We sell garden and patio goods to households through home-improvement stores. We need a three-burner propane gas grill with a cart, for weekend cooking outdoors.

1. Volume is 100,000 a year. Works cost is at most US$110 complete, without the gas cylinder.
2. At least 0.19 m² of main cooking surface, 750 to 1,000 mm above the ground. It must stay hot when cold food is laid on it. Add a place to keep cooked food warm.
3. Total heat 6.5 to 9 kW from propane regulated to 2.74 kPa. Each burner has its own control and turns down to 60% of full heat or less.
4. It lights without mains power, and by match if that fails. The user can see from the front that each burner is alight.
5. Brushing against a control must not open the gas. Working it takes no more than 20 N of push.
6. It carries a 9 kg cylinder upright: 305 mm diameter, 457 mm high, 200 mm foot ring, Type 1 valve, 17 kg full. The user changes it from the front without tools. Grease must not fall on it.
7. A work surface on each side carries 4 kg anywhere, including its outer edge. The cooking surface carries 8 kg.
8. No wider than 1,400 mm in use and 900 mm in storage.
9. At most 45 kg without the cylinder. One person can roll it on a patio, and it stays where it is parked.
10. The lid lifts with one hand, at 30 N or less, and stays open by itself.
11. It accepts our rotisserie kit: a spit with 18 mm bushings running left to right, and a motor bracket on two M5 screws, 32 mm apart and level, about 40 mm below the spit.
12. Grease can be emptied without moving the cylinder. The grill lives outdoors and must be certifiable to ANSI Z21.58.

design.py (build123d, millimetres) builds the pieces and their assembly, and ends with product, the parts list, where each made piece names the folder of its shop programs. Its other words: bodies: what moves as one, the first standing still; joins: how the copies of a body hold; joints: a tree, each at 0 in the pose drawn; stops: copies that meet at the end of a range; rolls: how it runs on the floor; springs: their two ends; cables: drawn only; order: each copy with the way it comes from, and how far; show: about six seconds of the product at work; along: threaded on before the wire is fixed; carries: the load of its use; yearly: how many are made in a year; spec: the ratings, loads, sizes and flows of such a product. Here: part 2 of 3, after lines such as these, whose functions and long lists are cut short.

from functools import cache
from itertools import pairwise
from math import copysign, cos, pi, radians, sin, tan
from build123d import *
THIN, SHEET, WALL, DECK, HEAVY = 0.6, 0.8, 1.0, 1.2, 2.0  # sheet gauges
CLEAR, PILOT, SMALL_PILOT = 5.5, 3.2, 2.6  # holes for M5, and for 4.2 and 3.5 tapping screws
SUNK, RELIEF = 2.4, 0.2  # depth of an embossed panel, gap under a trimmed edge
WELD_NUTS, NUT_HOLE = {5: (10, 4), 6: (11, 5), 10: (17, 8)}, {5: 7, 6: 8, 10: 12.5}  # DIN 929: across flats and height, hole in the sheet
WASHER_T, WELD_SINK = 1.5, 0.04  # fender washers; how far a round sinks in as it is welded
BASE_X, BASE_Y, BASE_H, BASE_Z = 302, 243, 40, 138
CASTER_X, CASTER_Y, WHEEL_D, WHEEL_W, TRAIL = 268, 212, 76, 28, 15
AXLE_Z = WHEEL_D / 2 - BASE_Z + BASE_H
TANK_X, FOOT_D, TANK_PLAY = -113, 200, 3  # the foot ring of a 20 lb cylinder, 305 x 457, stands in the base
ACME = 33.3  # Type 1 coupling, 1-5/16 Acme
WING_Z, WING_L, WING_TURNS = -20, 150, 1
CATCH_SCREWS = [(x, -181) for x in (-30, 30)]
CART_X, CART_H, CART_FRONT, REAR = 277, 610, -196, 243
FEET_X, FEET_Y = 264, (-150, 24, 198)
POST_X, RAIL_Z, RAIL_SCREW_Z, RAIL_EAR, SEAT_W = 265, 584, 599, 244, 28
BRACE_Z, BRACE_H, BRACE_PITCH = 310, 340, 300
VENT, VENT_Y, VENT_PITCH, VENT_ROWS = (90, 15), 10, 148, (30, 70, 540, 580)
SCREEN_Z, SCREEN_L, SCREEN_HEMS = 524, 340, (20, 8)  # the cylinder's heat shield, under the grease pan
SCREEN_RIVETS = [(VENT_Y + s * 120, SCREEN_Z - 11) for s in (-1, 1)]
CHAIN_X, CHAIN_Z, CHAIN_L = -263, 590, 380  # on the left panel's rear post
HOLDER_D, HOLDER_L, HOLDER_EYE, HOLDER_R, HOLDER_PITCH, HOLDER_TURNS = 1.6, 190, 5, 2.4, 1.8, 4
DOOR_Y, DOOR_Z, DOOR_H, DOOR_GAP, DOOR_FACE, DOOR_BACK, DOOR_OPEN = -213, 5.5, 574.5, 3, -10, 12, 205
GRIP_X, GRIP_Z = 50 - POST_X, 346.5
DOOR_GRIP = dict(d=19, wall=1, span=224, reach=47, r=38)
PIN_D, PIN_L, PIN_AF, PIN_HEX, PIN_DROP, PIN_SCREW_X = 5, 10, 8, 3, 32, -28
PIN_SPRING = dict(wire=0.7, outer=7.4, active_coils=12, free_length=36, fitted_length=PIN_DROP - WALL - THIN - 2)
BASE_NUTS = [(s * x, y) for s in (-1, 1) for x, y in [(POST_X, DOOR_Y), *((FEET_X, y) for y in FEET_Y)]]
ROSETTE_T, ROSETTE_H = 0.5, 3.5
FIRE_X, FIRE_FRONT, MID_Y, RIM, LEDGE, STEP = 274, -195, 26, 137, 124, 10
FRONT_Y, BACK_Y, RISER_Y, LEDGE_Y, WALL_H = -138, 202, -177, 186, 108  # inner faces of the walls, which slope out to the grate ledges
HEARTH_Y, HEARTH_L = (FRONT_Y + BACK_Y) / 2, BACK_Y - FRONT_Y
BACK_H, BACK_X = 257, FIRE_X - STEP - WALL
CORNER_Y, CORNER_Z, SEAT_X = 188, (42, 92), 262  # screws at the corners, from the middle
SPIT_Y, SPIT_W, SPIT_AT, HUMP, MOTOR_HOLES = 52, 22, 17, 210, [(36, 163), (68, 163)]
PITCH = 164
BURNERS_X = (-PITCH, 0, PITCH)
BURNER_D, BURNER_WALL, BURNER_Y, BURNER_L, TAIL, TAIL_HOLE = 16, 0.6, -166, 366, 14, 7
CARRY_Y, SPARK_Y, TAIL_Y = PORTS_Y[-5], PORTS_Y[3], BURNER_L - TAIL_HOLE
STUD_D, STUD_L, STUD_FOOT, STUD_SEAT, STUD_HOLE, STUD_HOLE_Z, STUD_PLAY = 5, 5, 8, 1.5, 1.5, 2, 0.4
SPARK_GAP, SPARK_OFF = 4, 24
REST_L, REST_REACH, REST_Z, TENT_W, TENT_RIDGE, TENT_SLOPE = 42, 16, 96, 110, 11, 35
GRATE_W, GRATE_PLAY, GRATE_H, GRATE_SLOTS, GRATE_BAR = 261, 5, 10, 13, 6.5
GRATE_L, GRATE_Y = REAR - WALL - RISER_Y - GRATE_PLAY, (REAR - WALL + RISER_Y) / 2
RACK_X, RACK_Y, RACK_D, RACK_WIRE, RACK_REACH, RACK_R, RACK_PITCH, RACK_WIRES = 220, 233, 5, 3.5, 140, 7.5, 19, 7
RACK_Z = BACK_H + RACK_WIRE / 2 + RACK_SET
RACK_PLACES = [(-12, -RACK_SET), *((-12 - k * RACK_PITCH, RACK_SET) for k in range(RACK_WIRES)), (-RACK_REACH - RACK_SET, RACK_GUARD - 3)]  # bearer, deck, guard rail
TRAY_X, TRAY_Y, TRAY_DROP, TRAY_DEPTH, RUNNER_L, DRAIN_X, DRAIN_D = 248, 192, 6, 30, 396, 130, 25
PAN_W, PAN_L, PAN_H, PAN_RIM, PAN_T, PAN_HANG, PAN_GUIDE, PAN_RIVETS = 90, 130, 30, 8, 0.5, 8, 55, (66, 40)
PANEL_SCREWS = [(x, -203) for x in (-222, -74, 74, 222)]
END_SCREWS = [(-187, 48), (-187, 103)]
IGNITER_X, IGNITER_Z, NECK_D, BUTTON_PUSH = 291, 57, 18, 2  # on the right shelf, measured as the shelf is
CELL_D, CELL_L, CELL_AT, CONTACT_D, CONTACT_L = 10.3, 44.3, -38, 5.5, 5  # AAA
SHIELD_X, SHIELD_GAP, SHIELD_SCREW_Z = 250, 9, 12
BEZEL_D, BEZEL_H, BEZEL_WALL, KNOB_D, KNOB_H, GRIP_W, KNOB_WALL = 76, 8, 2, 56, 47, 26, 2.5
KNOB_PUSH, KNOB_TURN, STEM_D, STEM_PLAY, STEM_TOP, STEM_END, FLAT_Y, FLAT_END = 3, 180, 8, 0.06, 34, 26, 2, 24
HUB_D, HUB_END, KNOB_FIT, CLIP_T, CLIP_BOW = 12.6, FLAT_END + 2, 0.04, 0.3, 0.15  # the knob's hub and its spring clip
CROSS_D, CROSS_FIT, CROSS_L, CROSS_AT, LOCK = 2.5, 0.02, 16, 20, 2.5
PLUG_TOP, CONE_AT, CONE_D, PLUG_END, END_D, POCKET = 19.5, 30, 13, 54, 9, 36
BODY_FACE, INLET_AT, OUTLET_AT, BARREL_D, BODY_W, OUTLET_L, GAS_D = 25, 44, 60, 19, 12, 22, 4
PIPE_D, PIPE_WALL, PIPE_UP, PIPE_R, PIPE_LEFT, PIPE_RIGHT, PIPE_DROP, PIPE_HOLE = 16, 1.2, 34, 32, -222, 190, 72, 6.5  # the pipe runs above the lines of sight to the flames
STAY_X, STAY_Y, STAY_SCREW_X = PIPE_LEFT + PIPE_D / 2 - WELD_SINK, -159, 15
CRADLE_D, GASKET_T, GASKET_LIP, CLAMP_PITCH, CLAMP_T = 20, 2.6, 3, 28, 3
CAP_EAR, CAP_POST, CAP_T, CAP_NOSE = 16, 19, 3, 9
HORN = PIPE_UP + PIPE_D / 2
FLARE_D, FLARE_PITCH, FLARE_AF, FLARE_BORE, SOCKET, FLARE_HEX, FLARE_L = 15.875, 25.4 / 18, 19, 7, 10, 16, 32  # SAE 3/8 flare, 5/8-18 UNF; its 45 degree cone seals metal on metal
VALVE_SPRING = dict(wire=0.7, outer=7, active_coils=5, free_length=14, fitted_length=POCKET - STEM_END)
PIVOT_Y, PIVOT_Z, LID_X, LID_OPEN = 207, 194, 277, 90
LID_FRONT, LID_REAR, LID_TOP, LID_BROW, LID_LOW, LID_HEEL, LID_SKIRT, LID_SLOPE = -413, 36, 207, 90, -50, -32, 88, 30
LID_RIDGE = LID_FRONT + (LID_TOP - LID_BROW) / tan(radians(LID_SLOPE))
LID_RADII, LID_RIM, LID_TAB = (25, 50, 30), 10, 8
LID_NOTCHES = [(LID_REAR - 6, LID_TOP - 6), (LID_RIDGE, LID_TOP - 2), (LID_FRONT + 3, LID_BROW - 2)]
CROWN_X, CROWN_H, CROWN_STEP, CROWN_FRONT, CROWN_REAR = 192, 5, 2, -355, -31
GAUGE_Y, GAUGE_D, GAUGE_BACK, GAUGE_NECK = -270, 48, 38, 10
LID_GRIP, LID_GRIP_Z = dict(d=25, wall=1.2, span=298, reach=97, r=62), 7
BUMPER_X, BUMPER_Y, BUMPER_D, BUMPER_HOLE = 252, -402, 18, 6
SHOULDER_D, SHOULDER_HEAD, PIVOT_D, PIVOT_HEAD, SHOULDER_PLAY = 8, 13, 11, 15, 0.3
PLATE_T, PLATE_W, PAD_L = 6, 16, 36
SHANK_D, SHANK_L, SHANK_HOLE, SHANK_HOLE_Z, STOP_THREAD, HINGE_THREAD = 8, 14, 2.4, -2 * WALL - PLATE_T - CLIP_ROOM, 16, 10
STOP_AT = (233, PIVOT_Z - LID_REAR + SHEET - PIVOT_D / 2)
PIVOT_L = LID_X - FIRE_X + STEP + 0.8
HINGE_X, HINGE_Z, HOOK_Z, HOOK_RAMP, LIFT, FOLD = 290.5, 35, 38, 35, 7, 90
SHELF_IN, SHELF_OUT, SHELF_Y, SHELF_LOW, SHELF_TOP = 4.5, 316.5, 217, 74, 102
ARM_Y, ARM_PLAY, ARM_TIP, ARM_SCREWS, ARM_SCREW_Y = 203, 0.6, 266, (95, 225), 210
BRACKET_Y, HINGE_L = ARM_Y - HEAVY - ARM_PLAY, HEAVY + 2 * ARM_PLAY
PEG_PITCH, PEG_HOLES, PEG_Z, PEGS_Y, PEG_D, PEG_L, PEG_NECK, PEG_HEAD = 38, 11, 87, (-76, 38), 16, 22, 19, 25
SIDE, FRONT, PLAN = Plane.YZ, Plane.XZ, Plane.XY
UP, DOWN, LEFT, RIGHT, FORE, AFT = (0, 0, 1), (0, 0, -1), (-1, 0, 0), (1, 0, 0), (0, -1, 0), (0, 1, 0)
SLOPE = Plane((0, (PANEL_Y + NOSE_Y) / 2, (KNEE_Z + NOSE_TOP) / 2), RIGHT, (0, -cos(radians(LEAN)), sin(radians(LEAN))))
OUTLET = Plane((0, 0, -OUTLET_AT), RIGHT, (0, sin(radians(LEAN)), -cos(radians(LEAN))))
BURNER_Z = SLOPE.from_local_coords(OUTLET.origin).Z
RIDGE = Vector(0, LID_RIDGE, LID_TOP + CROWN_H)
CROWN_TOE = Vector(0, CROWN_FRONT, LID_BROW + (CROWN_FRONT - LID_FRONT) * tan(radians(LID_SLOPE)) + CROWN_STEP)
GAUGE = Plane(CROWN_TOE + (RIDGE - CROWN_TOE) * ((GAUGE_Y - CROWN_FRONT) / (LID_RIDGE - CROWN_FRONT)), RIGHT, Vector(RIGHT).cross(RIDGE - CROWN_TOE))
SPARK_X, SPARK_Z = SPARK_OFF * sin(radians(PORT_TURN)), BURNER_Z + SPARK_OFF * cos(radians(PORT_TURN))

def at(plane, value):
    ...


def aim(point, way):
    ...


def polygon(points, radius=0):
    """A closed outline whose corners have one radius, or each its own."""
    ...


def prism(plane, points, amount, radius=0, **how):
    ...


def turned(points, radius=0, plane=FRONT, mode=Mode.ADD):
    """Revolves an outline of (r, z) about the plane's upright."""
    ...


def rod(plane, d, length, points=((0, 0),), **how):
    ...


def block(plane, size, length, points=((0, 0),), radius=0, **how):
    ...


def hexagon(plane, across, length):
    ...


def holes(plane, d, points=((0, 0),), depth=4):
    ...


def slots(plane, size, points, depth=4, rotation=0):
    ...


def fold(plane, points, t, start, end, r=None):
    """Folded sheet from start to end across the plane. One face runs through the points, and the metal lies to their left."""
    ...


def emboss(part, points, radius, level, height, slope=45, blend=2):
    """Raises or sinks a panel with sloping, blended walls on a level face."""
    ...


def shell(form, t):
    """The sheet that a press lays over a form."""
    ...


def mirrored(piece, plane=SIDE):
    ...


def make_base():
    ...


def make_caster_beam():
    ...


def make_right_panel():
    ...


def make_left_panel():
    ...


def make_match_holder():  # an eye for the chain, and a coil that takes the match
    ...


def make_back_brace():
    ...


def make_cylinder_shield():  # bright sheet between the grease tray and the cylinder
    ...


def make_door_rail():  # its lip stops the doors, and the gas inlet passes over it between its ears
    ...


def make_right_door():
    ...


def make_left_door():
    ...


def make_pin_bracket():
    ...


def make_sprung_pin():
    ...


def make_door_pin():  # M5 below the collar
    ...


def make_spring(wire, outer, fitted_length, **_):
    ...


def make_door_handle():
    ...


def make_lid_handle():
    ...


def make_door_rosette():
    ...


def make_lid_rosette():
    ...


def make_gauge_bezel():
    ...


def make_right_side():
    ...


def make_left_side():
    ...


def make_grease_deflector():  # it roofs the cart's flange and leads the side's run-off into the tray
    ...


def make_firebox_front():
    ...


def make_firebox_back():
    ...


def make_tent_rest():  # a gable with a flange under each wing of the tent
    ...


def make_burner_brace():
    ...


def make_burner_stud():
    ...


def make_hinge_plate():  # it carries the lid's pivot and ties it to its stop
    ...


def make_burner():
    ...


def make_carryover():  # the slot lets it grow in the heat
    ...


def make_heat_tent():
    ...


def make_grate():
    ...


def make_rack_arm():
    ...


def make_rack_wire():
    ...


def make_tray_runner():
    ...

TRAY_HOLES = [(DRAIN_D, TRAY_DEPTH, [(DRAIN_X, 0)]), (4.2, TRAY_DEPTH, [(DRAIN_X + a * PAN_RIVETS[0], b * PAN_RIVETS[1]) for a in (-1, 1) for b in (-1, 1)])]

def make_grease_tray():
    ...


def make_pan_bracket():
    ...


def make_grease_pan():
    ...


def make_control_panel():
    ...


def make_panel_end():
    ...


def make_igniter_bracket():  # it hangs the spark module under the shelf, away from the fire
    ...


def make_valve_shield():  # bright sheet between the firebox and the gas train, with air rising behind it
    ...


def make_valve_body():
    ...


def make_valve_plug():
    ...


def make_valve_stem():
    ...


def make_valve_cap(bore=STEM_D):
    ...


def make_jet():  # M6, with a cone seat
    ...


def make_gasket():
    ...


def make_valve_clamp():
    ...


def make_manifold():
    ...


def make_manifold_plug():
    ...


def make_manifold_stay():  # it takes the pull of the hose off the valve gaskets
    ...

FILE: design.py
FLARE_NOSE = [(FLARE_D / 2 - 1.2, FLARE_HEX), (FLARE_D / 2 - 1.2, FLARE_HEX + 3), (FLARE_D / 2, FLARE_HEX + 4.2), (FLARE_D / 2, FLARE_L - 4), (FLARE_BORE / 2 + 0.5, FLARE_L)]

def make_inlet_fitting():
    with BuildPart() as part:
        hexagon(PLAN, FLARE_AF, FLARE_HEX)
        turned([(0, FLARE_HEX), *FLARE_NOSE, (0, FLARE_L)])
        rod(PLAN, PIPE_D + 0.1, SOCKET, mode=Mode.SUBTRACT)
        holes(PLAN, FLARE_BORE, depth=FLARE_L)
    return part.part


def knob_form(inset):
    r, low = KNOB_D / 2 - inset, BEZEL_H - 1
    with BuildPart() as part:
        turned([(0, low), (r, low), (r - 0.05, low + 2.5), (r - 3.5, KNOB_H - inset - 2), (0, KNOB_H - inset)], [0, 0, 0, 3.5 - inset, 0])
        for s in (-1, 1):  # a hollow for finger and thumb on each side of the grip
            scoop = [(GRIP_W / 2 - 0.5 - inset, 55), (GRIP_W / 2 + 1 - inset, 20 - inset), (35, 16 - inset), (35, 55)]
            prism(FRONT, [(s * x, z) for x, z in scoop], KNOB_D, [0, 7 + inset, 0, 0], both=True, mode=Mode.SUBTRACT)
    return part.part


def dee(grow, mode=Mode.ADD):
    """The D that slides on the stem, grown all round, over the length that the knob's hub covers."""
    with BuildSketch(at(PLAN, HUB_END), mode=Mode.PRIVATE) as sketch:
        Circle(STEM_D / 2 + grow)
        split(bisect_by=FRONT.offset(-FLAT_Y - grow))
    extrude(sketch.sketch, STEM_TOP - HUB_END, mode=mode)


def make_knob():
    with BuildPart() as part:
        add(knob_form(0))
        add(knob_form(KNOB_WALL), mode=Mode.SUBTRACT)
        rod(at(PLAN, HUB_END), HUB_D, KNOB_H - HUB_END - 1.5, taper=-0.7)
        dee(CLIP_T - KNOB_FIT / 2, Mode.SUBTRACT)  # closed socket, tight on the clip
        rod(at(PLAN, STEM_TOP), 5.4, KNOB_H - STEM_TOP - KNOB_WALL, [(0, -0.5)], taper=1, mode=Mode.SUBTRACT)
        block(at(PLAN, KNOB_H - 2.2), (2.5, 8), 3, [(0, KNOB_D / 2 - 9)], 1, mode=Mode.SUBTRACT)  # pointer
    return part.part


def make_knob_bezel():
    r, well, w = BEZEL_D / 2, KNOB_D / 2 + 1, BEZEL_WALL
    with BuildPart() as part:
        turned([(6, 0), (well + w - 0.3, 0), (well + w, BEZEL_H - w - 0.3), (r - w - 0.3, 2), (r - w, 0), (r, 0), (r - 0.05, 3), (well + w + 0.5, BEZEL_H), (well + 0.2, BEZEL_H), (well - 0.2, w), (6, w)],
               [0, 0, 0.8, 0, 0, 0, 0, 0, 0, 0.5, 0])
        holes(PLAN, 4.5, [(-CAP_POST, 0), (CAP_POST, 0)])
    return part.part


# Lid

def lid_profile(inset, low):
    half = tan(radians(LID_SLOPE / 2))
    return [(LID_REAR - inset, low), (LID_REAR - inset, LID_TOP - inset), (LID_RIDGE + inset * half, LID_TOP - inset),
            (LID_FRONT + inset, LID_BROW - inset * tan(radians(45 - LID_SLOPE / 2))), (LID_FRONT + inset, low)]


@cache
def lid_form():
    crown = [(CROWN_REAR, LID_TOP + CROWN_STEP), (RIDGE.Y, RIDGE.Z), (CROWN_TOE.Y, CROWN_TOE.Z), (CROWN_FRONT - 8, CROWN_TOE.Z - 30), (CROWN_REAR + 30, LID_TOP - 28)]
    with BuildPart() as part:
        prism(SIDE, lid_profile(0, LID_LOW - 10), LID_X, [0, *LID_RADII, 0], both=True)
        fillet(part.edges().filter_by(SIDE).filter_by(lambda e: e.center().Z > LID_LOW), 3 * SHEET)
        prism(SIDE, crown, CROWN_X, [0, LID_RADII[1], 0, 0, 0], both=True)
        for s in (-1, 1):
            extrude(prism(at(SIDE, s * CROWN_X), crown, s, [0, LID_RADII[1], 0, 0, 0], mode=Mode.PRIVATE).faces().sort_by(Axis.X)[-(s < 0)], 2 * CROWN_H, dir=(s, 0, 0), taper=30)
    return part.part


def make_lid_skin():
    inner = lid_profile(LID_TAB, LID_LOW - 20)
    with BuildPart() as part:
        add(shell(lid_form(), SHEET))
        split(bisect_by=at(PLAN, LID_LOW))
        prism(SIDE, inner, LID_X, both=True, mode=Mode.SUBTRACT)
        block(SIDE, (40, 200), LID_X, [(LID_REAR, LID_SKIRT - 100)], both=True, mode=Mode.SUBTRACT)
        with BuildSketch(SIDE):  # the end tabs stop short of each radius
            polygon(lid_profile(SHEET + 0.1, LID_LOW), [0, *(r - SHEET - 0.1 for r in LID_RADII), 0])
            with Locations(*LID_NOTCHES):
                Circle(20, mode=Mode.INTERSECT)
        extrude(amount=LID_X, both=True, mode=Mode.SUBTRACT)
        holes(at(FRONT, LID_FRONT), CLEAR, [(s * LID_GRIP["span"] / 2, LID_GRIP_Z) for s in (-1, 1)])
        holes(GAUGE, GAUGE_NECK + 0.5)
    return part.part


@cache
def lid_end_form():
    edge = lid_profile(SHEET, LID_HEEL)
    hump = HUMP + 9 - PIVOT_Z
    outline = [*edge[:4], (edge[4][0], LID_LOW), (-369, LID_LOW), (-185, hump), (-113, hump), (-60, LID_HEEL)]
    ring = [(-5, 175), (-203, 175), (-385, 70), (-385, -28), (-174, 57), (-114, 57), (-56, -1), (-24, -1), (-24, 20), (-5, 32)]
    island = [(-27, 152), (-197, 152), (-363, 56), (-363, 6), (-178, 80), (-105, 80), (-72, 47), (-27, 47)]
    with BuildPart() as part:
        prism(PLAN, outline, -LID_RIM - 5, [20, *(r - SHEET for r in LID_RADII), 8, 30, 30, 20, 15])
        fillet(part.edges().group_by(Axis.Z)[-1], 3 * SHEET)
        emboss(part, ring, 9, 0, -SUNK)
        emboss(part, island, 9, -SUNK, SUNK)
        emboss(part, [(-13, -13), (13, -13), (13, 13), (-13, 13)], 12.5, 0, SHEET, 60, 1.5)
    return part.part


@cache
def make_right_lid_end():
    with BuildPart() as part:
        add(shell(lid_end_form(), SHEET))
        split(bisect_by=at(PLAN, -LID_RIM))
        slots(PLAN, (60, SPIT_W), [(SPIT_Y - PIVOT_Y, SPIT_AT)], LID_RIM, 90)
        holes(PLAN, PIVOT_D + SHOULDER_PLAY)
    return part.part


def make_left_lid_end():
    return mirrored(make_right_lid_end())


def make_lid_pad():  # it backs the rim where that meets the stop
    with BuildPart() as part:
        fold(PLAN, [(0, -18), (0, 0), (SHEET - LID_RIM, 0)], HEAVY, -PAD_L / 2, PAD_L / 2)
    return part.part


def make_lid_lip():  # it doubles the skin behind the handle
    x = LID_X - SHEET - LID_RIM - 3
    with BuildPart() as part:
        fold(SIDE, [(0, 85), (0, 0), (20, 0)], DECK, -x, x)
        holes(FRONT, 6.6, [(s * LID_GRIP["span"] / 2, LID_GRIP_Z - LID_LOW) for s in (-1, 1)])
        holes(PLAN, BUMPER_HOLE, [(s * BUMPER_X, BUMPER_Y - LID_FRONT - SHEET) for s in (-1, 1)])
    return part.part

def make_bumper():
    h, r = PIVOT_Z + LID_LOW - RIM, BUMPER_HOLE / 2
    with BuildPart() as part:
        turned([(0, -h), (BUMPER_D / 2 - 1, -h), (BUMPER_D / 2, 0), (r, 0), (r, DECK), (r + 0.6, DECK), (r + 0.6, DECK + 0.6), (r - 1, 5), (0, 5)], [0, 1, 0, 0, 0, 0, 0, 0.5, 0])
    return part.part


def shouldered(shank, length, d, shoulder, head):
    turned([(0, -length), (shank / 2, -length), (shank / 2, 0), (d / 2, 0), (d / 2, shoulder), (head / 2, shoulder), (head / 2, shoulder + 3.5), (0, shoulder + 3.5)], [0, 0, 0, 0, 0, 0, 2.5, 0])


def make_lid_pin():
    with BuildPart() as part:
        shouldered(SHANK_D, SHANK_L, PIVOT_D, PIVOT_L, PIVOT_HEAD)
        holes(FRONT, SHANK_HOLE, [(0, SHANK_HOLE_Z)], SHANK_D)
    return part.part


def make_shoulder_screw(length, d, shoulder, head):  # M6
    with BuildPart() as part:
        shouldered(6, length, d, shoulder, head)
        prism(at(PLAN, shoulder + 3.5), CROSS, -2.5, mode=Mode.SUBTRACT)
    return part.part


CROSS = [(a * x - b * y, b * x + a * y) for a, b in ((1, 0), (0, 1), (-1, 0), (0, -1)) for x, y in ((3.2, -0.7), (3.2, 0.7), (0.7, 0.7))]


def make_lid_screw():
    return make_shoulder_screw(STOP_THREAD, PIVOT_D, PIVOT_L, PIVOT_HEAD)


def make_shelf_screw():
    return make_shoulder_screw(HINGE_THREAD, SHOULDER_D, HINGE_L, SHOULDER_HEAD)


# Shelves

def make_shelf():
    y = SHELF_Y
    with BuildPart() as part:
        fold(SIDE, [(y - 16, SHELF_LOW), (y, SHELF_LOW), (y, SHELF_TOP), (-y, SHELF_TOP), (-y, SHELF_LOW), (16 - y, SHELF_LOW)], SHEET, SHELF_IN + 2 * SHEET, SHELF_OUT - 2 * SHEET)
        fold(FRONT, [(SHELF_OUT, SHELF_LOW), (SHELF_OUT, SHELF_TOP), (SHELF_IN, SHELF_TOP), (SHELF_IN, SHELF_LOW)], SHEET, 2 * SHEET - y, y - 2 * SHEET)
        holes(at(SIDE, SHELF_OUT), 5, [((k - PEG_HOLES // 2) * PEG_PITCH, PEG_Z) for k in range(PEG_HOLES)])
        holes(at(PLAN, SHELF_LOW), NUT_HOLE[5], [(x, s * ARM_SCREW_Y) for x in ARM_SCREWS for s in (-1, 1)])
    return part.part

@cache
def make_arm_a():
    """Right front and left rear. The hook's ramp rides over its screw; the heel meets the bracket's toe when the shelf hangs."""
    heel, w, top = FIRE_X + HEAVY - HINGE_X - LIFT, SHOULDER_D + SHOULDER_PLAY, SHELF_LOW - 5
    mouth, tip, rear, nose = HOOK_Z - LIFT - 7, HOOK_Z - 4, -10, -13
    web = [(rear, -13), (13, heel), (19, heel), (46, 17), (ARM_TIP, 60), (ARM_TIP, top), (22, top), (10, HOOK_Z + 15), (nose, HOOK_Z + 15),
           (nose, tip - (nose + w / 2) * tan(radians(HOOK_RAMP))), (-w / 2, tip), (-w / 2, HOOK_Z + SHOULDER_D / 2), (w / 2, HOOK_Z + SHOULDER_D / 2), (w / 2, mouth), (rear, mouth)]
    with BuildPart() as part:  # the heel is cut back behind the slot so that it swings clear of the firebox
        prism(at(FRONT, -ARM_Y), web, -HEAVY, [9, 5, 4, 15, 4, 0, 5, 5, 4, 2, 1.5, w / 2 - 0.05, w / 2 - 0.05, 4, 2])
        fold(SIDE, [(HEAVY - ARM_Y, top - 2), (HEAVY - ARM_Y, SHELF_LOW), (0.5 - SHELF_Y, SHELF_LOW)], HEAVY, 40, ARM_TIP)
        slots(at(FRONT, -ARM_Y), (LIFT + SHOULDER_D, w), [(0, -LIFT / 2)], rotation=90)
        holes(at(PLAN, SHELF_LOW), CLEAR, [(x, -ARM_SCREW_Y) for x in ARM_SCREWS])
    return part.part


def make_arm_b():
    return mirrored(make_arm_a(), FRONT)


@cache
def make_bracket_a():
    x, y, inner, toe = FIRE_X - HINGE_X, -BRACKET_Y, 18 - CORNER_Y, -ARM_Y - 2
    with BuildPart() as part:
        fold(PLAN, [(x, inner), (x, y), (13, y)], HEAVY, -10, 80)
        prism(at(SIDE, x), [(inner, 0), (y + 6, 0), (y + 6, -13), (toe, -13), (toe, -27), (inner, -27)], HEAVY, [0, 0, 1, 2, 2, 4])  # the toe
        prism(at(FRONT, y), [(x + 6, 80), (13, HOOK_Z + 14), (13, 80)], 2, both=True, mode=Mode.SUBTRACT)
        holes(at(FRONT, y), 6.2, [(0, 0), (0, HOOK_Z)])
        holes(at(SIDE, x), CLEAR, [(-CORNER_Y, z - HINGE_Z) for z in CORNER_Z])
    return part.part


def make_bracket_b():
    return mirrored(make_bracket_a(), FRONT)


def make_tool_peg():
    r, neck = PEG_D / 2, PEG_NECK
    with BuildPart() as part:
        turned([(1.4, 0), (3.6, 0), (3.9, neck + 0.5), (r - 2, neck + 0.5), (r - 1.7, 0), (r, 0), (r + 0.3, neck), (PEG_HEAD / 2, neck), (PEG_HEAD / 2 - 0.1, PEG_L - 1), (0, PEG_L), (0, neck), (1.2, neck)],
               [0, 0, 0.5, 0.5, 0, 0, 0.5, 0, 1, 0, 0, 0])
    return part.part


# Bought parts

@cache
def make_screw(d, length, head, high):
    with BuildPart() as part:
        turned([(0, -length), (0.38 * d, -length), (d / 2, 0.12 * d - length), (d / 2, 0), (head / 2, 0), (head / 2, high), (0, high)], [0, 0, 0, 0, 0, 0.55 * high, 0])
        prism(at(PLAN, high), [(x * d / 7, y * d / 7) for x, y in CROSS], -0.6 * high, mode=Mode.SUBTRACT)
    return part.part


def make_nut(d, across, high):
    with BuildPart() as part:
        hexagon(PLAN, across, high)
        holes(PLAN, d, depth=high)
    return part.part


@cache
def make_weld_nut(d):
    with BuildPart() as part:
        hexagon(PLAN, *WELD_NUTS[d])
        rod(PLAN, NUT_HOLE[d] - 0.1, -0.5)
        holes(PLAN, d, depth=d)
    return part.part


def make_rivet(grip):
    with BuildPart() as part:
        rod(PLAN, 4, -grip)
        for plane in (FRONT, Plane((0, 0, -grip), RIGHT, AFT)):
            with BuildSketch(plane):
                with BuildLine():
                    Polyline((3.5, 0), (0, 0), (0, 2.4))
                    TangentArc((0, 2.4), (3.5, 0), tangent=(1, 0))
                make_face()
            revolve()
    return part.part


def make_round(d, length, bore=0):
    with BuildPart() as part:
        rod(PLAN, d, length)
        if bore:
            holes(PLAN, bore, depth=length)
    return part.part


def make_clip(pin, wire):
    """A hairpin clip: its straight leg lies in the pin's cross hole, and its waved leg grips the pin's side."""
    r, low = (pin + wire) / 2, 1.3 * wire
    crest = r / cos(radians(30))
    foot, eye = (crest - low) / tan(radians(30)), r + 11 * wire
    with BuildPart() as part:
        with BuildLine():
            FilletPolyline((0, -r - 4 * wire), (0, eye), (5 * wire, eye), (5 * wire, eye - 4 * wire), (low, foot), (crest, 0), (low, -foot), (low + 2 * wire, -foot - 3 * wire), radius=1.2 * wire)
        with BuildSketch(at(FRONT, -r - 4 * wire)):
            Circle(wire / 2)
        sweep()
    return part.part


def make_knob_clip():  # the middle of its flat is a bowed leaf, which grips the stem and lets a hand pull the knob off
    low, high, middle, r = HUB_END + 0.5, STEM_TOP - 0.5, (HUB_END + STEM_TOP) / 2, STEM_D / 2 + CLIP_T
    bow = [(FLAT_Y, low), (FLAT_Y - CLIP_BOW, middle), (FLAT_Y, high)]
    with BuildPart() as part:
        dee(CLIP_T)
        dee(0, Mode.SUBTRACT)
        block(at(FRONT, FLAT_Y), (4.6, high - low), -CLIP_T, [(0, middle)], mode=Mode.SUBTRACT)
        prism(SIDE, bow + [(y + CLIP_T, z) for y, z in bow[::-1]], 2, both=True)
        for s in (-1, 1):  # barbs that bite into the knob and keep the clip there
            prism(FRONT, [(s * (r - 0.2), middle), (s * (r + 0.2), middle), (s * (r - 0.2), middle + 2)], 0.75, both=True)
    return part.part


def make_caster_stem():
    with BuildPart() as part:
        with BuildSketch():
            RegularPolygon(25, 8, rotation=22.5)
        extrude(amount=-3)
        turned([(0, 14), (5, 14), (5, -3), (21, -3), (21, -8), (5, -8), (5, -14), (9, -14), (9, -16), (0, -16)])
    return part.part


def make_caster_fork(brake=False):
    x = WHEEL_W / 2 + 2.5
    with BuildPart() as part:
        turned([(5.1, -8), (26, -8), (26, -13.8), (5.1, -13.8)], [0, 2.5, 1, 0])
        for s in (-1, 1):
            prism(at(SIDE, s * x), [(-15, -11), (TRAIL - 9, AXLE_Z - 9), (TRAIL + 11, AXLE_Z - 9), (TRAIL + 15, -25), (17, -11)], s * 2.5, [0, 7, 7, 8, 0])
            rod(at(SIDE, s * x), 12, s * 5, [(TRAIL, AXLE_Z)])
        rod(SIDE, 8, x, [(TRAIL, AXLE_Z)], both=True)
        if brake:
            prism(at(SIDE, x + 2.5), [(TRAIL - 32, AXLE_Z + 10), (TRAIL, AXLE_Z - 16), (TRAIL + 32, AXLE_Z + 10)], 2, [0, 20, 0])
            block(at(PLAN, AXLE_Z + 9), (20, 88), 2, [(x + 12.5, TRAIL)], 8)
    return part.part


def make_caster_wheel():
    r, w = WHEEL_D / 2, WHEEL_W / 2
    with BuildPart() as part:
        half = [(4.1, w + 2), (9, w + 2), (9, 2), (r - 7, 2), (r - 7, w), (r, w)]
        turned(half + [(a, -b) for a, b in half[::-1]], [0, 0, 0, 0, 0, 5, 5, 0, 0, 0, 0, 0], Plane((0, 0, 0), AFT, DOWN))
        with Locations(SIDE), PolarLocations(r / 2 + 1, 6):
            Box(r - 12, 2.5, WHEEL_W - 6)
    return part.part


def make_wing_screw():
    with BuildPart() as part:
        turned([(0, -WING_L), (3, -WING_L), (3, 0), (12, 0), (12, 2), (8, 2), (7, 8), (0, 8)])
        prism(SIDE, [(-6, 1), (6, 1), (23, 9), (20, 24), (4, 8), (-4, 8), (-20, 24), (-23, 9)], 1.25, [0, 0, 5, 4, 0, 0, 4, 5], both=True)
    return part.part


def make_catch():
    y = DOOR_Y + DOOR_BACK
    with BuildPart() as part:
        block(PLAN, (90, 13), 15, [(0, y + 6.5)])
        block(PLAN, (90, 26), 2, [(0, y + 13)])
        holes(PLAN, 4.5, CATCH_SCREWS)
    return part.part


def make_regulator():  # flare nut, hose, regulator and coupling nut
    ferrule = FLARE_L + 30
    with BuildPart() as part:
        with BuildLine():
            FilletPolyline((0, 0, ferrule), (0, 0, 130), (40, -60, 260), (40, -60, 380), radius=120)
        with BuildSketch(at(PLAN, ferrule)):
            Circle(6.5)
        sweep()
        hexagon(at(PLAN, FLARE_L - 12), FLARE_AF, 18)
        rod(at(PLAN, FLARE_L), 16, 30)
        turned([(0, 0), (FLARE_D / 2, 0), *FLARE_NOSE[3:], (3, FLARE_L), (3, ferrule - 2), (0, ferrule - 2)], mode=Mode.SUBTRACT)
        rod(at(PLAN, 365), 16, 40, [(40, -60)])
        turned([(0, -28), (16, -28), (18, -14), (36, -8), (34, 9), (9, 10), (9, 36), (24, 36), (24, 68), (ACME / 2, 68), (ACME / 2, 50), (0, 50)], plane=Plane((40, -60, 420), AFT, DOWN))
    return part.part


def make_igniter():
    with BuildPart() as part:
        block(at(PLAN, -SHEET), (40, 30), -46, radius=3)
        rod(at(PLAN, -SHEET), NECK_D, 9)
        rod(at(PLAN, CELL_AT - 2), CELL_D + 0.5, CELL_L + 10, mode=Mode.SUBTRACT)
        rod(at(PLAN, CELL_AT), CONTACT_D + 0.3, -CONTACT_L, mode=Mode.SUBTRACT)
    return part.part


def make_igniter_nut():
    with BuildPart() as part:
        turned([(NECK_D / 2, 0), (14, 0), (14, 2), (12, 3), (NECK_D / 2, 3)])
    return part.part


def make_igniter_cap():
    with BuildPart() as part:
        turned([(NECK_D / 2, 3), (12, 3), (11.5, 14), (7.1, 14), (7.1, 11), (0, 11), (0, CELL_AT + CELL_L), (4, CELL_AT + CELL_L), (4, 9), (NECK_D / 2, 9)])
        with Locations((0, 0, 9)), PolarLocations(12.2, 18):
            Cylinder(1, 13, mode=Mode.SUBTRACT)
    return part.part


def make_igniter_button():
    with BuildPart() as part:
        turned([(0, 11 + BUTTON_PUSH), (7, 11 + BUTTON_PUSH), (7, 19), (0, 20)], [0, 0, 2, 0])
    return part.part


def make_electrode():
    reach, drop = BURNER_Y + SPARK_Y - FRONT_Y, SPARK_OFF - BURNER_D / 2 - SPARK_GAP
    with BuildPart() as part:
        block(FRONT, (28, 12), -1, [(7, 0)], 4)
        holes(FRONT, 4.5, [(14, 0)])
        rod(at(FRONT, -18), 7, -reach)
        rod(at(FRONT, -24), 2.5, -reach - 25.25)
        rod(Plane((0, reach, 0), z_dir=(-SPARK_X, 0, BURNER_Z - SPARK_Z)), 2, drop)
    return part.part


def make_thermometer():
    r = GAUGE_D / 2
    with BuildPart() as part:
        turned([(0, -45), (2, -45), (2, -10), (GAUGE_NECK / 2, -10), (GAUGE_NECK / 2, 0), (GAUGE_BACK / 2, 0), (r, 4), (r, 8), (r - 3.5, 8), (r - 4, 6), (0, 6)], [0] * 7 + [2, 0, 0, 0])
        with Locations((0, 0, 6)):
            with PolarLocations(r - 8, 9, -30, 240, endpoint=True):
                Box(5, 1, 0.8, mode=Mode.SUBTRACT)
            Cylinder(3, 3)
        prism(at(PLAN, 6), [(2, -1.5), (-1, 2.5), (-13, -8.5)], 1)
    return part.part


# Where things stand

CART, FIRE = Pos(0, 0, BASE_Z), Pos(0, 0, BASE_Z + CART_H)
LID = FIRE * Pos(0, PIVOT_Y, PIVOT_Z)
HALVES = [Rot(0, 0, 180), Rot(0, 0, 0)]  # left, right
MIDDLE = [FIRE * Pos(0, MID_Y, 0) * half for half in HALVES]
SHELVES = [side * Pos(HINGE_X, 0, HINGE_Z) for side in MIDDLE]
DOORS = {s: CART * Pos(s * POST_X, DOOR_Y, DOOR_Z) for s in (-1, 1)}
WALLS = {"Firebox back-1": FIRE * Pos(0, BACK_Y, 0) * HALVES[0], "Firebox front-1": FIRE * Pos(0, FRONT_Y, 0)}
SHIELD = FIRE * Pos(0, FRONT_Y - WALL, 0)
CHAIN = CART * Pos(CHAIN_X, REAR + 7, CHAIN_Z)
DOOR_TOPS = [door * Pos(0, 0, DOOR_H) * half for door, half in zip(DOORS.values(), HALVES)]
CASTERS = [Pos(x, y, BASE_Z - BASE_H) for y in (-CASTER_Y, CASTER_Y) for x in (-CASTER_X, CASTER_X)]
VALVES = [FIRE * SLOPE.location * Pos(x, 0, 0) for x in BURNERS_X]
PIPE = Pos((VALVES[1] * Pos(0, PIPE_UP, -INLET_AT)).position)
INLET = PIPE * Pos(PIPE_LEFT, 0, SOCKET - PIPE_DROP) * Rot(180, 0, 0)
STAY = FIRE * Pos(STAY_X, STAY_Y, WALL)
BURNERS = [FIRE * Pos(x, BURNER_Y, BURNER_Z) for x in BURNERS_X]
STUDS = [*(b * Pos(0, TAIL_Y, -BURNER_WALL) * Rot(0, 0, 90) for b in BURNERS), *(b * Pos(0, CARRY_Y, BURNER_D / 2 + STUD_SEAT - WELD_SINK) for b in BURNERS)]
ELECTRODE = FIRE * Pos(SPARK_X, FRONT_Y, SPARK_Z)
*SHIELD_SCREWS, EARTH = [SHIELD * aim((x, -THIN, SHIELD_SCREW_Z), FORE) for x in BURNERS_X]
IGNITER = SHELVES[1] * Plane((IGNITER_X, -SHELF_Y, IGNITER_Z), RIGHT, FORE).location
RACK = FIRE * Pos(0, RACK_Y, RACK_Z)
TRAY = FIRE * Pos(0, HEARTH_Y, -SHEET - TRAY_DROP)
SUMP = TRAY * Pos(DRAIN_X, 0, -TRAY_DEPTH)
DOOR_GRIPS = [door * Plane((s * GRIP_X, DOOR_FACE, GRIP_Z), UP, FORE).location for s, door in DOORS.items()]
DOOR_SEATS = [grip * Pos(s * DOOR_GRIP["span"] / 2, 0, 0) for grip in DOOR_GRIPS for s in (-1, 1)]
LID_HANDLE = LID * Plane((0, LID_FRONT, LID_GRIP_Z), RIGHT, FORE).location
LID_SEATS = [LID_HANDLE * Pos(s * LID_GRIP["span"] / 2, 0, 0) for s in (-1, 1)]
PIVOTS = [LID * Plane((s * (FIRE_X - STEP), 0, 0), UP, (s, 0, 0)).location * half for s, half in zip((-1, 1), HALVES)]
HOOKS = [(shelf, s, z) for shelf in SHELVES for z in (0, HOOK_Z) for s in (-1, 1)]
PANEL_NUTS = [  # the piece that each is welded to, and its place
    *(("Base-1", CART * aim((x, y, -DECK), DOWN)) for x, y in BASE_NUTS),
    *((name, CART * aim((s * POST_X, y, z), facing)) for name, s in (("Left panel-1", -1), ("Right panel-1", 1))
      for y, z, facing in [(CART_FRONT + SHEET, RAIL_SCREW_Z, AFT), *((REAR - SHEET, BRACE_Z + k * BRACE_PITCH / 2, FORE) for k in (-1, 1))]),
    *((name, wall * aim((s * x, abs(wall.position.Y - MID_Y) - CORNER_Y, z), facing)) for name, wall in WALLS.items() for s in (-1, 1)
      for x, z, facing in [(SEAT_X, WALL, UP), *((FIRE_X - 2 * WALL, z, (-s, 0, 0)) for z in CORNER_Z)]),
    *((f"Shelf-{k}", shelf * Pos(x, s * ARM_SCREW_Y, SHELF_LOW + SHEET)) for k, shelf in enumerate(SHELVES, 1) for s in (-1, 1) for x in ARM_SCREWS),
    ("Manifold stay-1", STAY * Pos(STAY_SCREW_X, 0, HEAVY)),
]

if __name__ == "__main__":
    m5, short_m5, m4, m3 = make_screw(5, 10, 9.5, 3.7), make_screw(5, 8, 9.5, 3.7), make_screw(4, 10, 8, 3.1), make_screw(3, 8, 5.6, 2.4)
    tapper, long_tapper, small_tapper = make_screw(4.2, 9.5, 8, 3.5), make_screw(4.2, 13, 8, 3.5), make_screw(3.5, 6.5, 6.6, 2.9)

    def copies(piece, places):
        return [place * piece for place in places]

    def each(piece, offset=Location()):
        return copies(piece, [valve * offset for valve in VALVES])

    flip, rise = Rot(180, 0, 0), Pos(0, 0, ROSETTE_T)
    assembly = Compound(children=[
        CART * make_base(),  # Base
        *copies(make_caster_beam(), [CART * half * Pos(CASTER_X, 0, -BASE_H) for half in HALVES]),  # Caster beam
        *copies(make_weld_nut(10), [c * Pos(0, 0, HEAVY) for c in CASTERS]),  # Weld nut
        CART * aim((TANK_X, DECK - BASE_Y, WING_Z), AFT) * make_weld_nut(6),  # Wing screw nut
        *copies(make_weld_nut(5), [place for _, place in PANEL_NUTS]),  # Panel nut
        *copies(make_caster_stem(), CASTERS[:2]),  # Caster stem
        *copies(make_caster_fork(), CASTERS[:2]),  # Caster fork
        *copies(make_caster_wheel(), [c * Pos(0, TRAIL, AXLE_Z) for c in CASTERS[:2]]),  # Caster wheel
        *copies(make_caster_stem(), CASTERS[2:]),  # Brake caster stem
        *copies(make_caster_fork(True), CASTERS[2:]),  # Brake caster fork

        *copies(make_caster_wheel(), [c * Pos(0, TRAIL, AXLE_Z) for c in CASTERS[2:]]),  # Brake caster wheel
        CART * Plane((TANK_X, -BASE_Y - WING_TURNS, WING_Z), RIGHT, FORE).location * make_wing_screw(),  # Wing screw
        CART * make_catch(),  # Door catch
        *copies(tapper, [CART * Pos(x, y, 2) for x, y in CATCH_SCREWS]),  # Catch screw
        CART * Pos(-CART_X, 0, 0) * make_left_panel(),  # Left panel
        CART * Pos(CART_X, 0, 0) * make_right_panel(),  # Right panel
        CART * Pos(0, VENT_Y, SCREEN_Z) * make_cylinder_shield(),  # Cylinder shield
        *copies(make_rivet(THIN + SHEET), [CART * aim((s * CART_X, y, z), (s, 0, 0)) for s in (-1, 1) for y, z in SCREEN_RIVETS]),  # Shield rivet
        *copies(short_m5, [CART * Pos(x, y, SHEET) for x in (-FEET_X, FEET_X) for y in FEET_Y]),  # Foot screw
        CART * Pos(0, REAR, BRACE_Z) * make_back_brace(),  # Back brace
        *copies(short_m5, [CART * aim((x, REAR + SHEET, BRACE_Z + s * BRACE_PITCH / 2), AFT) for x in (-POST_X, POST_X) for s in (-1, 1)]),  # Brace screw
        CHAIN * Pos(-HOLDER_EYE, 0, -CHAIN_L - HOLDER_EYE) * make_match_holder(),  # Match holder
        CART * Pos(0, CART_FRONT, RAIL_Z) * make_door_rail(),  # Door rail
        *copies(short_m5, [CART * aim((x, CART_FRONT - DECK, RAIL_SCREW_Z), FORE) for x in (-POST_X, POST_X)]),  # Rail screw
        *copies(make_door_pin(), [door * Pos(0, 0, -WASHER_T - PIN_HEX) for door in DOORS.values()]),  # Door pin
        *copies(make_round(10, 1, 5.3), [door * Pos(0, 0, -DOOR_Z) for door in DOORS.values()]),  # Pin washer
        *copies(make_round(20, WASHER_T, 5.3), [door * Pos(0, 0, -WASHER_T) for door in DOORS.values()]),  # Thrust washer
        DOORS[-1] * make_left_door(),  # Left door
        DOORS[1] * make_right_door(),  # Right door
        *copies(make_pin_bracket(), DOOR_TOPS),  # Pin bracket

        *copies(make_sprung_pin(), [top * Pos(0, 0, -THIN) for top in DOOR_TOPS]),  # Sprung pin
        *copies(make_spring(**PIN_SPRING), [top * Pos(0, 0, WALL - PIN_DROP) for top in DOOR_TOPS]),  # Pin spring
        *copies(small_tapper, [top * Pos(PIN_SCREW_X, 0, 0) for top in DOOR_TOPS]),  # Pin bracket screw
        *copies(make_door_handle(), [grip * rise for grip in DOOR_GRIPS]),  # Door handle
        *copies(make_door_rosette(), DOOR_SEATS),  # Door rosette
        *copies(make_round(DOOR_GRIP["d"] - 2 * DOOR_GRIP["wall"], 8, 5), [seat * rise for seat in DOOR_SEATS]),  # Door handle insert
        *copies(make_round(30, WASHER_T, 5.3), [seat * Pos(0, 0, -THIN) * flip for seat in DOOR_SEATS]),  # Door handle washer
        *copies(m5, [seat * Pos(0, 0, -THIN - WASHER_T) * flip for seat in DOOR_SEATS]),  # Door handle screw
        INLET * make_regulator(),  # Regulator
        FIRE * Plane((-FIRE_X, 0, 0), FORE, LEFT).location * make_left_side(),  # Left firebox side
        FIRE * at(SIDE, FIRE_X).location * make_right_side(),  # Right firebox side
        WALLS["Firebox front-1"] * make_firebox_front(),  # Firebox front
        WALLS["Firebox back-1"] * make_firebox_back(),  # Firebox back
        *copies(make_grease_deflector(), [FIRE * Pos(0, HEARTH_Y, 0) * half * Pos(FIRE_X - WALL, 0, 0) for half in HALVES]),  # Grease deflector
        *copies(make_tent_rest(), [wall * Pos(x, 0, REST_Z) for wall in WALLS.values() for x in BURNERS_X]),  # Tent rest
        *copies(make_burner_brace(), [WALLS["Firebox back-1"] * Pos(-x, 0, BURNER_Z - BURNER_WALL - STUD_SEAT) for x in BURNERS_X]),  # Burner brace
        SHIELD * make_valve_shield(),  # Valve shield
        *copies(tapper, SHIELD_SCREWS),  # Shield screw
        *copies(make_hinge_plate(), [LID * at(SIDE, x).location for x in (WALL - BACK_X, BACK_X - WALL - PLATE_T)]),  # Hinge plate
        *copies(make_bracket_a(), SHELVES),  # Bracket A
        *copies(make_bracket_b(), SHELVES),  # Bracket B
        *copies(m5, [side * aim((FIRE_X + HEAVY, y, z), RIGHT) for side in MIDDLE for y in (-CORNER_Y, CORNER_Y) for z in CORNER_Z]),  # Corner screw
        *copies(make_tray_runner(), [side * Pos(SEAT_X, 0, -SHEET) for side in MIDDLE]),  # Tray runner
        *copies(short_m5, [side * aim((SEAT_X, y, -2 * SHEET), DOWN) for side in MIDDLE for y in (-CORNER_Y, CORNER_Y)]),  # Seat screw
        TRAY * flip * make_grease_tray(),  # Grease tray
        *copies(make_pan_bracket(), [SUMP * half * Pos(PAN_RIVETS[0], 0, 0) for half in HALVES]),  # Pan bracket
        *copies(make_rivet(THIN + SHEET), [TRAY * Pos(x, y, THIN - TRAY_DEPTH) for x, y in TRAY_HOLES[1][2]]),  # Tray rivet
        SUMP * Pos(0, 0, -PAN_HANG) * flip * make_grease_pan(),  # Grease pan
        FIRE * make_control_panel(),  # Control panel
        *copies(make_panel_end(), [FIRE * at(SIDE, x).location for x in (-FIRE_X - WALL, FIRE_X)]),  # Panel end
        *copies(tapper, [FIRE * aim((s * (FIRE_X + WALL), y, z), (s, 0, 0)) for s in (-1, 1) for y, z in END_SCREWS]),  # Panel end screw
        *copies(small_tapper, [FIRE * Pos(x, y, RIM) for x, y in PANEL_SCREWS]),  # Panel top screw
        PIPE * make_manifold(),  # Manifold
        INLET * make_inlet_fitting(),  # Inlet fitting
        PIPE * at(SIDE, PIPE_RIGHT).location * make_manifold_plug(),  # Manifold plug
        STAY * make_manifold_stay(),  # Manifold stay
        STAY * Pos(STAY_SCREW_X, 0, -WALL) * flip * short_m5,  # Stay screw
        *each(make_valve_body()),  # Valve body
        *each(make_valve_plug()),  # Valve plug
        *each(make_spring(**VALVE_SPRING), Pos(0, 0, -POCKET)),  # Valve spring
        *each(make_valve_stem()),  # Valve stem
        *each(make_round(CROSS_D, CROSS_L), aim((0, -6, -CROSS_AT), AFT)),  # Cross pin
        *each(make_valve_cap()),  # Valve cap
        *copies(m3, [v * Pos(0, y, CAP_T - BODY_FACE) for v in VALVES for y in (-CAP_EAR, CAP_EAR)]),  # Cap screw
        *each(make_jet(), OUTLET.offset(OUTLET_L).location),  # Jet
        *each(make_gasket(), Plane((0, PIPE_UP, -INLET_AT), RIGHT, AFT).location),  # Gasket
        *each(make_valve_clamp(), Plane((0, HORN, -INLET_AT), RIGHT, AFT).location),  # Valve clamp
        *copies(m4, [v * aim((0, HORN + CLAMP_T, s * CLAMP_PITCH / 2 - INLET_AT), AFT) for v in VALVES for s in (-1, 1)]),  # Clamp screw
        *each(make_knob_bezel()),  # Knob bezel
        *copies(long_tapper, [v * Pos(x, 0, BEZEL_WALL) for v in VALVES for x in (-CAP_POST, CAP_POST)]),  # Bezel screw
        *each(make_knob()),  # Knob
        *each(make_knob_clip()),  # Knob clip
        IGNITER * make_igniter(),  # Igniter
        IGNITER * Pos(0, 0, CELL_AT - CONTACT_L) * make_round(CONTACT_D, CONTACT_L),  # Cell spring
        IGNITER * make_igniter_nut(),  # Igniter nut
        IGNITER * Pos(0, 0, CELL_AT) * make_round(CELL_D, CELL_L),  # Cell
        IGNITER * make_igniter_cap(),  # Igniter cap
        IGNITER * make_igniter_button(),  # Igniter button
        SHELVES[1] * Pos(IGNITER_X, -SHELF_Y, SHELF_LOW) * make_igniter_bracket(),  # Igniter bracket
        ELECTRODE * make_electrode(),  # Electrode
        ELECTRODE * aim((14, 1, 0), AFT) * tapper,  # Electrode screw
        EARTH * tapper,  # Earth screw
        *copies(make_burner(), BURNERS),  # Burner
        *copies(make_burner_stud(), STUDS),  # Burner stud
        *copies(make_carryover(), [STUDS[4] * half * Pos(PITCH / 2, 0, k * THIN) for k, half in enumerate(HALVES)]),  # Carryover
        *copies(make_clip(STUD_D, 1.2), [stud * Pos(0, 0, STUD_HOLE_Z) for stud in STUDS]),  # Burner clip
        *copies(make_heat_tent(), [FIRE * Pos(x, HEARTH_Y, REST_Z) for x in BURNERS_X]),  # Heat tent
        *copies(make_grate(), [FIRE * Pos(s * (GRATE_W + 1) / 2, GRATE_Y, LEDGE) for s in (-1, 1)]),  # Grate
        *copies(make_rack_arm(), [RACK * Pos(x, 0, 0) for x in (-RACK_X, RACK_X)]),  # Rack arm
        *copies(make_rack_wire(), [RACK * Pos(0, y, z) for y, z in RACK_PLACES]),  # Rack wire
        LID * make_lid_skin(),  # Lid skin
        LID * Plane((SHEET - LID_X, 0, 0), FORE, LEFT).location * make_left_lid_end(),  # Left lid end
        LID * at(SIDE, LID_X - SHEET).location * make_right_lid_end(),  # Right lid end
        *copies(make_lid_pad(), [LID * Pos(0, LID_REAR - 2 * SHEET, STOP_AT[0] - PIVOT_Y) * Rot(0, turn, 0) * Pos(LID_X - 2 * SHEET, 0, 0) for turn in (180, 0)]),  # Lid pad
        LID * Pos(0, LID_FRONT + SHEET, LID_LOW) * make_lid_lip(),  # Lid lip
        *copies(make_bumper(), [LID * Pos(x, BUMPER_Y, LID_LOW) for x in (-BUMPER_X, BUMPER_X)]),  # Bumper
        LID_HANDLE * rise * make_lid_handle(),  # Lid handle
        *copies(make_lid_rosette(), LID_SEATS),  # Lid rosette
        *copies(make_round(LID_GRIP["d"] - 2 * LID_GRIP["wall"], 8, 5), [seat * rise for seat in LID_SEATS]),  # Lid handle insert
        *copies(make_round(30, WASHER_T, 5.3), [seat * Pos(0, 0, -SHEET - DECK) * flip for seat in LID_SEATS]),  # Lid handle washer
        *copies(m5, [seat * Pos(0, 0, -SHEET - DECK - WASHER_T) * flip for seat in LID_SEATS]),  # Lid handle screw
        LID * GAUGE.location * make_gauge_bezel(),  # Gauge bezel
        LID * GAUGE.location * rise * make_thermometer(),  # Thermometer
        LID * GAUGE.offset(-SHEET).location * flip * make_nut(GAUGE_NECK, 16, 5),  # Gauge nut
        *copies(make_lid_pin(), PIVOTS),  # Lid pin
        *copies(make_clip(SHANK_D, 2), [pivot * Pos(0, 0, SHANK_HOLE_Z) for pivot in PIVOTS]),  # Lid clip
        *copies(make_lid_screw(), [FIRE * aim((s * (FIRE_X - STEP), *STOP_AT), (s, 0, 0)) for s in (-1, 1)]),  # Lid screw
        *copies(make_nut(6, 10, 6), [FIRE * aim((s * (BACK_X - WALL - PLATE_T), *STOP_AT), (-s, 0, 0)) for s in (-1, 1)]),  # Lid nut
        *copies(make_shelf(), SHELVES),  # Shelf
        *copies(make_arm_a(), SHELVES),  # Arm A
        *copies(make_arm_b(), SHELVES),  # Arm B
        *copies(short_m5, [shelf * aim((x, s * ARM_SCREW_Y, SHELF_LOW - HEAVY), DOWN) for shelf in SHELVES for s in (-1, 1) for x in ARM_SCREWS]),  # Arm screw
        *copies(make_shelf_screw(), [shelf * aim((0, s * BRACKET_Y, z), (0, s, 0)) for shelf, s, z in HOOKS]),  # Shelf screw
        *copies(make_nut(6, 10, 6), [shelf * aim((0, s * (BRACKET_Y - HEAVY), z), (0, -s, 0)) for shelf, s, z in HOOKS]),  # Shelf nut
        *copies(make_tool_peg(), [SHELVES[1] * aim((SHELF_OUT, y, PEG_Z), RIGHT) for y in PEGS_Y]),  # Tool peg
        *copies(make_screw(3.5, 9.5, 6.6, 2.9), [SHELVES[1] * aim((SHELF_OUT - SHEET, y, PEG_Z), LEFT) for y in PEGS_Y]),  # Peg screw
    ])


# The product

def made(material, finish, *names):
    return {name: {"folder": name.lower().replace(" ", "_"), "material": material, "finish": finish} for name in names}

def bought(what, *names, **more):
    return {name: {"bought": what, **more} for name in names}


def thread(male, d, pitch, start, end):
    return {"male": male, "d": d, "pitch": pitch, "from": [0, 0, start], "to": [0, 0, end]}


def n(name, *numbers):
    return [f"{name}-{k}" for k in numbers]


def every(name, count):
    return n(name, *range(1, count + 1))


def pair(name, k):
    return n(name, 2 * k - 1, 2 * k)


def nuts(host):
    return {f"Panel nut-{k}": place for k, (name, place) in enumerate(PANEL_NUTS, 1) if name == host}


def spot(place, *point):
    return list((place * Pos(*point)).position)


def way(place, direction=UP):
    return list(Vector(spot(place, *direction)) - place.position)


def put(names, direction=UP, travel=30):
    return {"put": [names] if isinstance(names, str) else names, "from": list(direction), "travel": travel}


def led(names, *moves, **more):
    return {"put": [names] if isinstance(names, str) else names, "path": [list(move) for move in moves], **more}


def group(name, *steps):
    return {"group": name, "steps": [{"put": [steps[0]]}, *steps[1:]]}


def nutted(host, *moves):
    """A piece with its weld nuts, each of which lifts off its seat and leaves by the moves."""
    return group(host, host, *(led(name, [3 * v for v in way(place)], *moves) for name, place in nuts(host).items()))


def back(direction):
    return [-v for v in direction]


GRAPHITE, STEEL, PLATED, PLASTIC = "#63666a paint", "stainless steel", "zinc steel", "#505356 plastic"  # colours
STAINLESS = dict(finish=STEEL, material="stainless steel 304")
SPRINGY = dict(finish=STEEL, material="stainless spring steel 301", flexible=True)
OUT, ACROSS = way(VALVES[0]), way(VALVES[0], AFT)
SIDES, HANDS = {1: LEFT, 2: RIGHT}, {1: "Left", 2: "Right"}
FITTINGS = {"Firebox back-1": every("Tent rest", 3) + every("Burner brace", 3), "Firebox front-1": n("Tent rest", 4, 5, 6)}
RACK_NAMES = every("Rack wire", len(RACK_PLACES))
CASTER_NAMES = [[f"{kind} {part}-{k}" for part in ("stem", "fork", "wheel")] for kind in ("Caster", "Brake caster") for k in (1, 2)]
CASTER_PARTS = (("stem", dict(finish=PLATED, material="steel", grams=70, threads=[thread(True, 10, 1.5, 0, 14)])),
                ("fork", dict(finish=PLATED, material="steel", grams=130)), ("wheel", dict(finish=PLASTIC, material="PP", grams=70)))
DOOR_NAMES, SHELF_NAMES = {1: "Left door-1", 2: "Right door-1"}, {1: "left shelf", 2: "right shelf"}
VALVE_NUMBERS = (1, 2, 3)

pieces = {
    **made("steel DC01", GRAPHITE, "Base", "Left panel", "Right panel", "Back brace", "Door rail", "Shelf", "Igniter bracket"),
    **made("structural steel S355", GRAPHITE, "Caster beam", "Arm A", "Arm B", "Bracket A", "Bracket B", "Manifold stay"),
    **made("structural steel S355", PLATED, "Hinge plate", "Valve clamp"),
    **made("steel DC01", GRAPHITE, "Left firebox side", "Right firebox side", "Firebox front", "Firebox back", "Grease deflector", "Tent rest", "Burner brace", "Heat tent"),  # their paint, and the grates', is porcelain enamel
    **made("stainless steel 430", STEEL, "Left door", "Right door", "Control panel", "Panel end", "Lid skin", "Left lid end", "Right lid end", "Lid pad", "Lid lip", "Valve shield"),
    **made("stainless steel 304", STEEL, "Match holder", "Burner stud", "Door handle", "Lid handle", "Door rosette", "Lid rosette", "Gauge bezel", "Burner", "Carryover", "Rack arm", "Rack wire", "Pin spring", "Valve spring"),
    **made("galvanised steel DX51D", PLATED, "Grease tray", "Grease pan", "Tray runner", "Pan bracket", "Pin bracket", "Cylinder shield"),
    **made("cold-heading steel C10C", PLATED, "Door pin", "Sprung pin"), **made("bolt steel 23MnB4", PLATED, "Lid pin", "Lid screw", "Shelf screw"),
    **made("cast iron", "black paint", "Grate"), **made("mild steel S235", GRAPHITE, "Manifold"), **made("cold-heading steel C10C", GRAPHITE, "Manifold plug"),
    **made("aluminium A380", "aluminium", "Valve cap"),
    **made("brass CW617N", "brass", "Valve body"), **made("brass C360", "brass", "Valve plug", "Valve stem", "Inlet fitting"), **made("brass C260", "brass", "Jet"),
    **made("PA6-GF30", PLASTIC, "Knob", "Knob bezel", "Tool peg"), **made("rubber FKM", "black rubber", "Gasket"), **made("silicone", "black rubber", "Bumper"),
    **bought("ISO7045 M5x8", "Foot screw", "Brace screw", "Rail screw", "Seat screw", "Arm screw", "Stay screw"),
    **bought("ISO7045 M5x10", "Door handle screw", "Corner screw", "Lid handle screw"),
    **bought("ISO7045 M4x10", "Clamp screw"), **bought("ISO7045 M3x8", "Cap screw"),

    **bought("ISO4035 M10", "Gauge nut"), **bought("RIVET 4x1.4", "Tray rivet", "Shield rivet"), **bought("CELL AAA", "Cell"), **bought("ISO7089 M5", "Pin washer"),
    **bought("TAPPING 4.2x9.5", "Catch screw", "Panel end screw"), **bought("TAPPING 4.2x13", "Bezel screw"),
    **bought("TAPPING 3.5x6.5", "Pin bracket screw", "Panel top screw"), **bought("TAPPING 3.5x9.5", "Peg screw"),
    **bought("TAPPING 4.2x9.5", "Electrode screw", "Shield screw", "Earth screw", **STAINLESS),
    **bought("hairpin clip 1.2 for 5 mm pins", "Burner clip", grams=0.4, **SPRINGY), **bought("hairpin clip 2 for 8 mm pins", "Lid clip", grams=2, **SPRINGY),
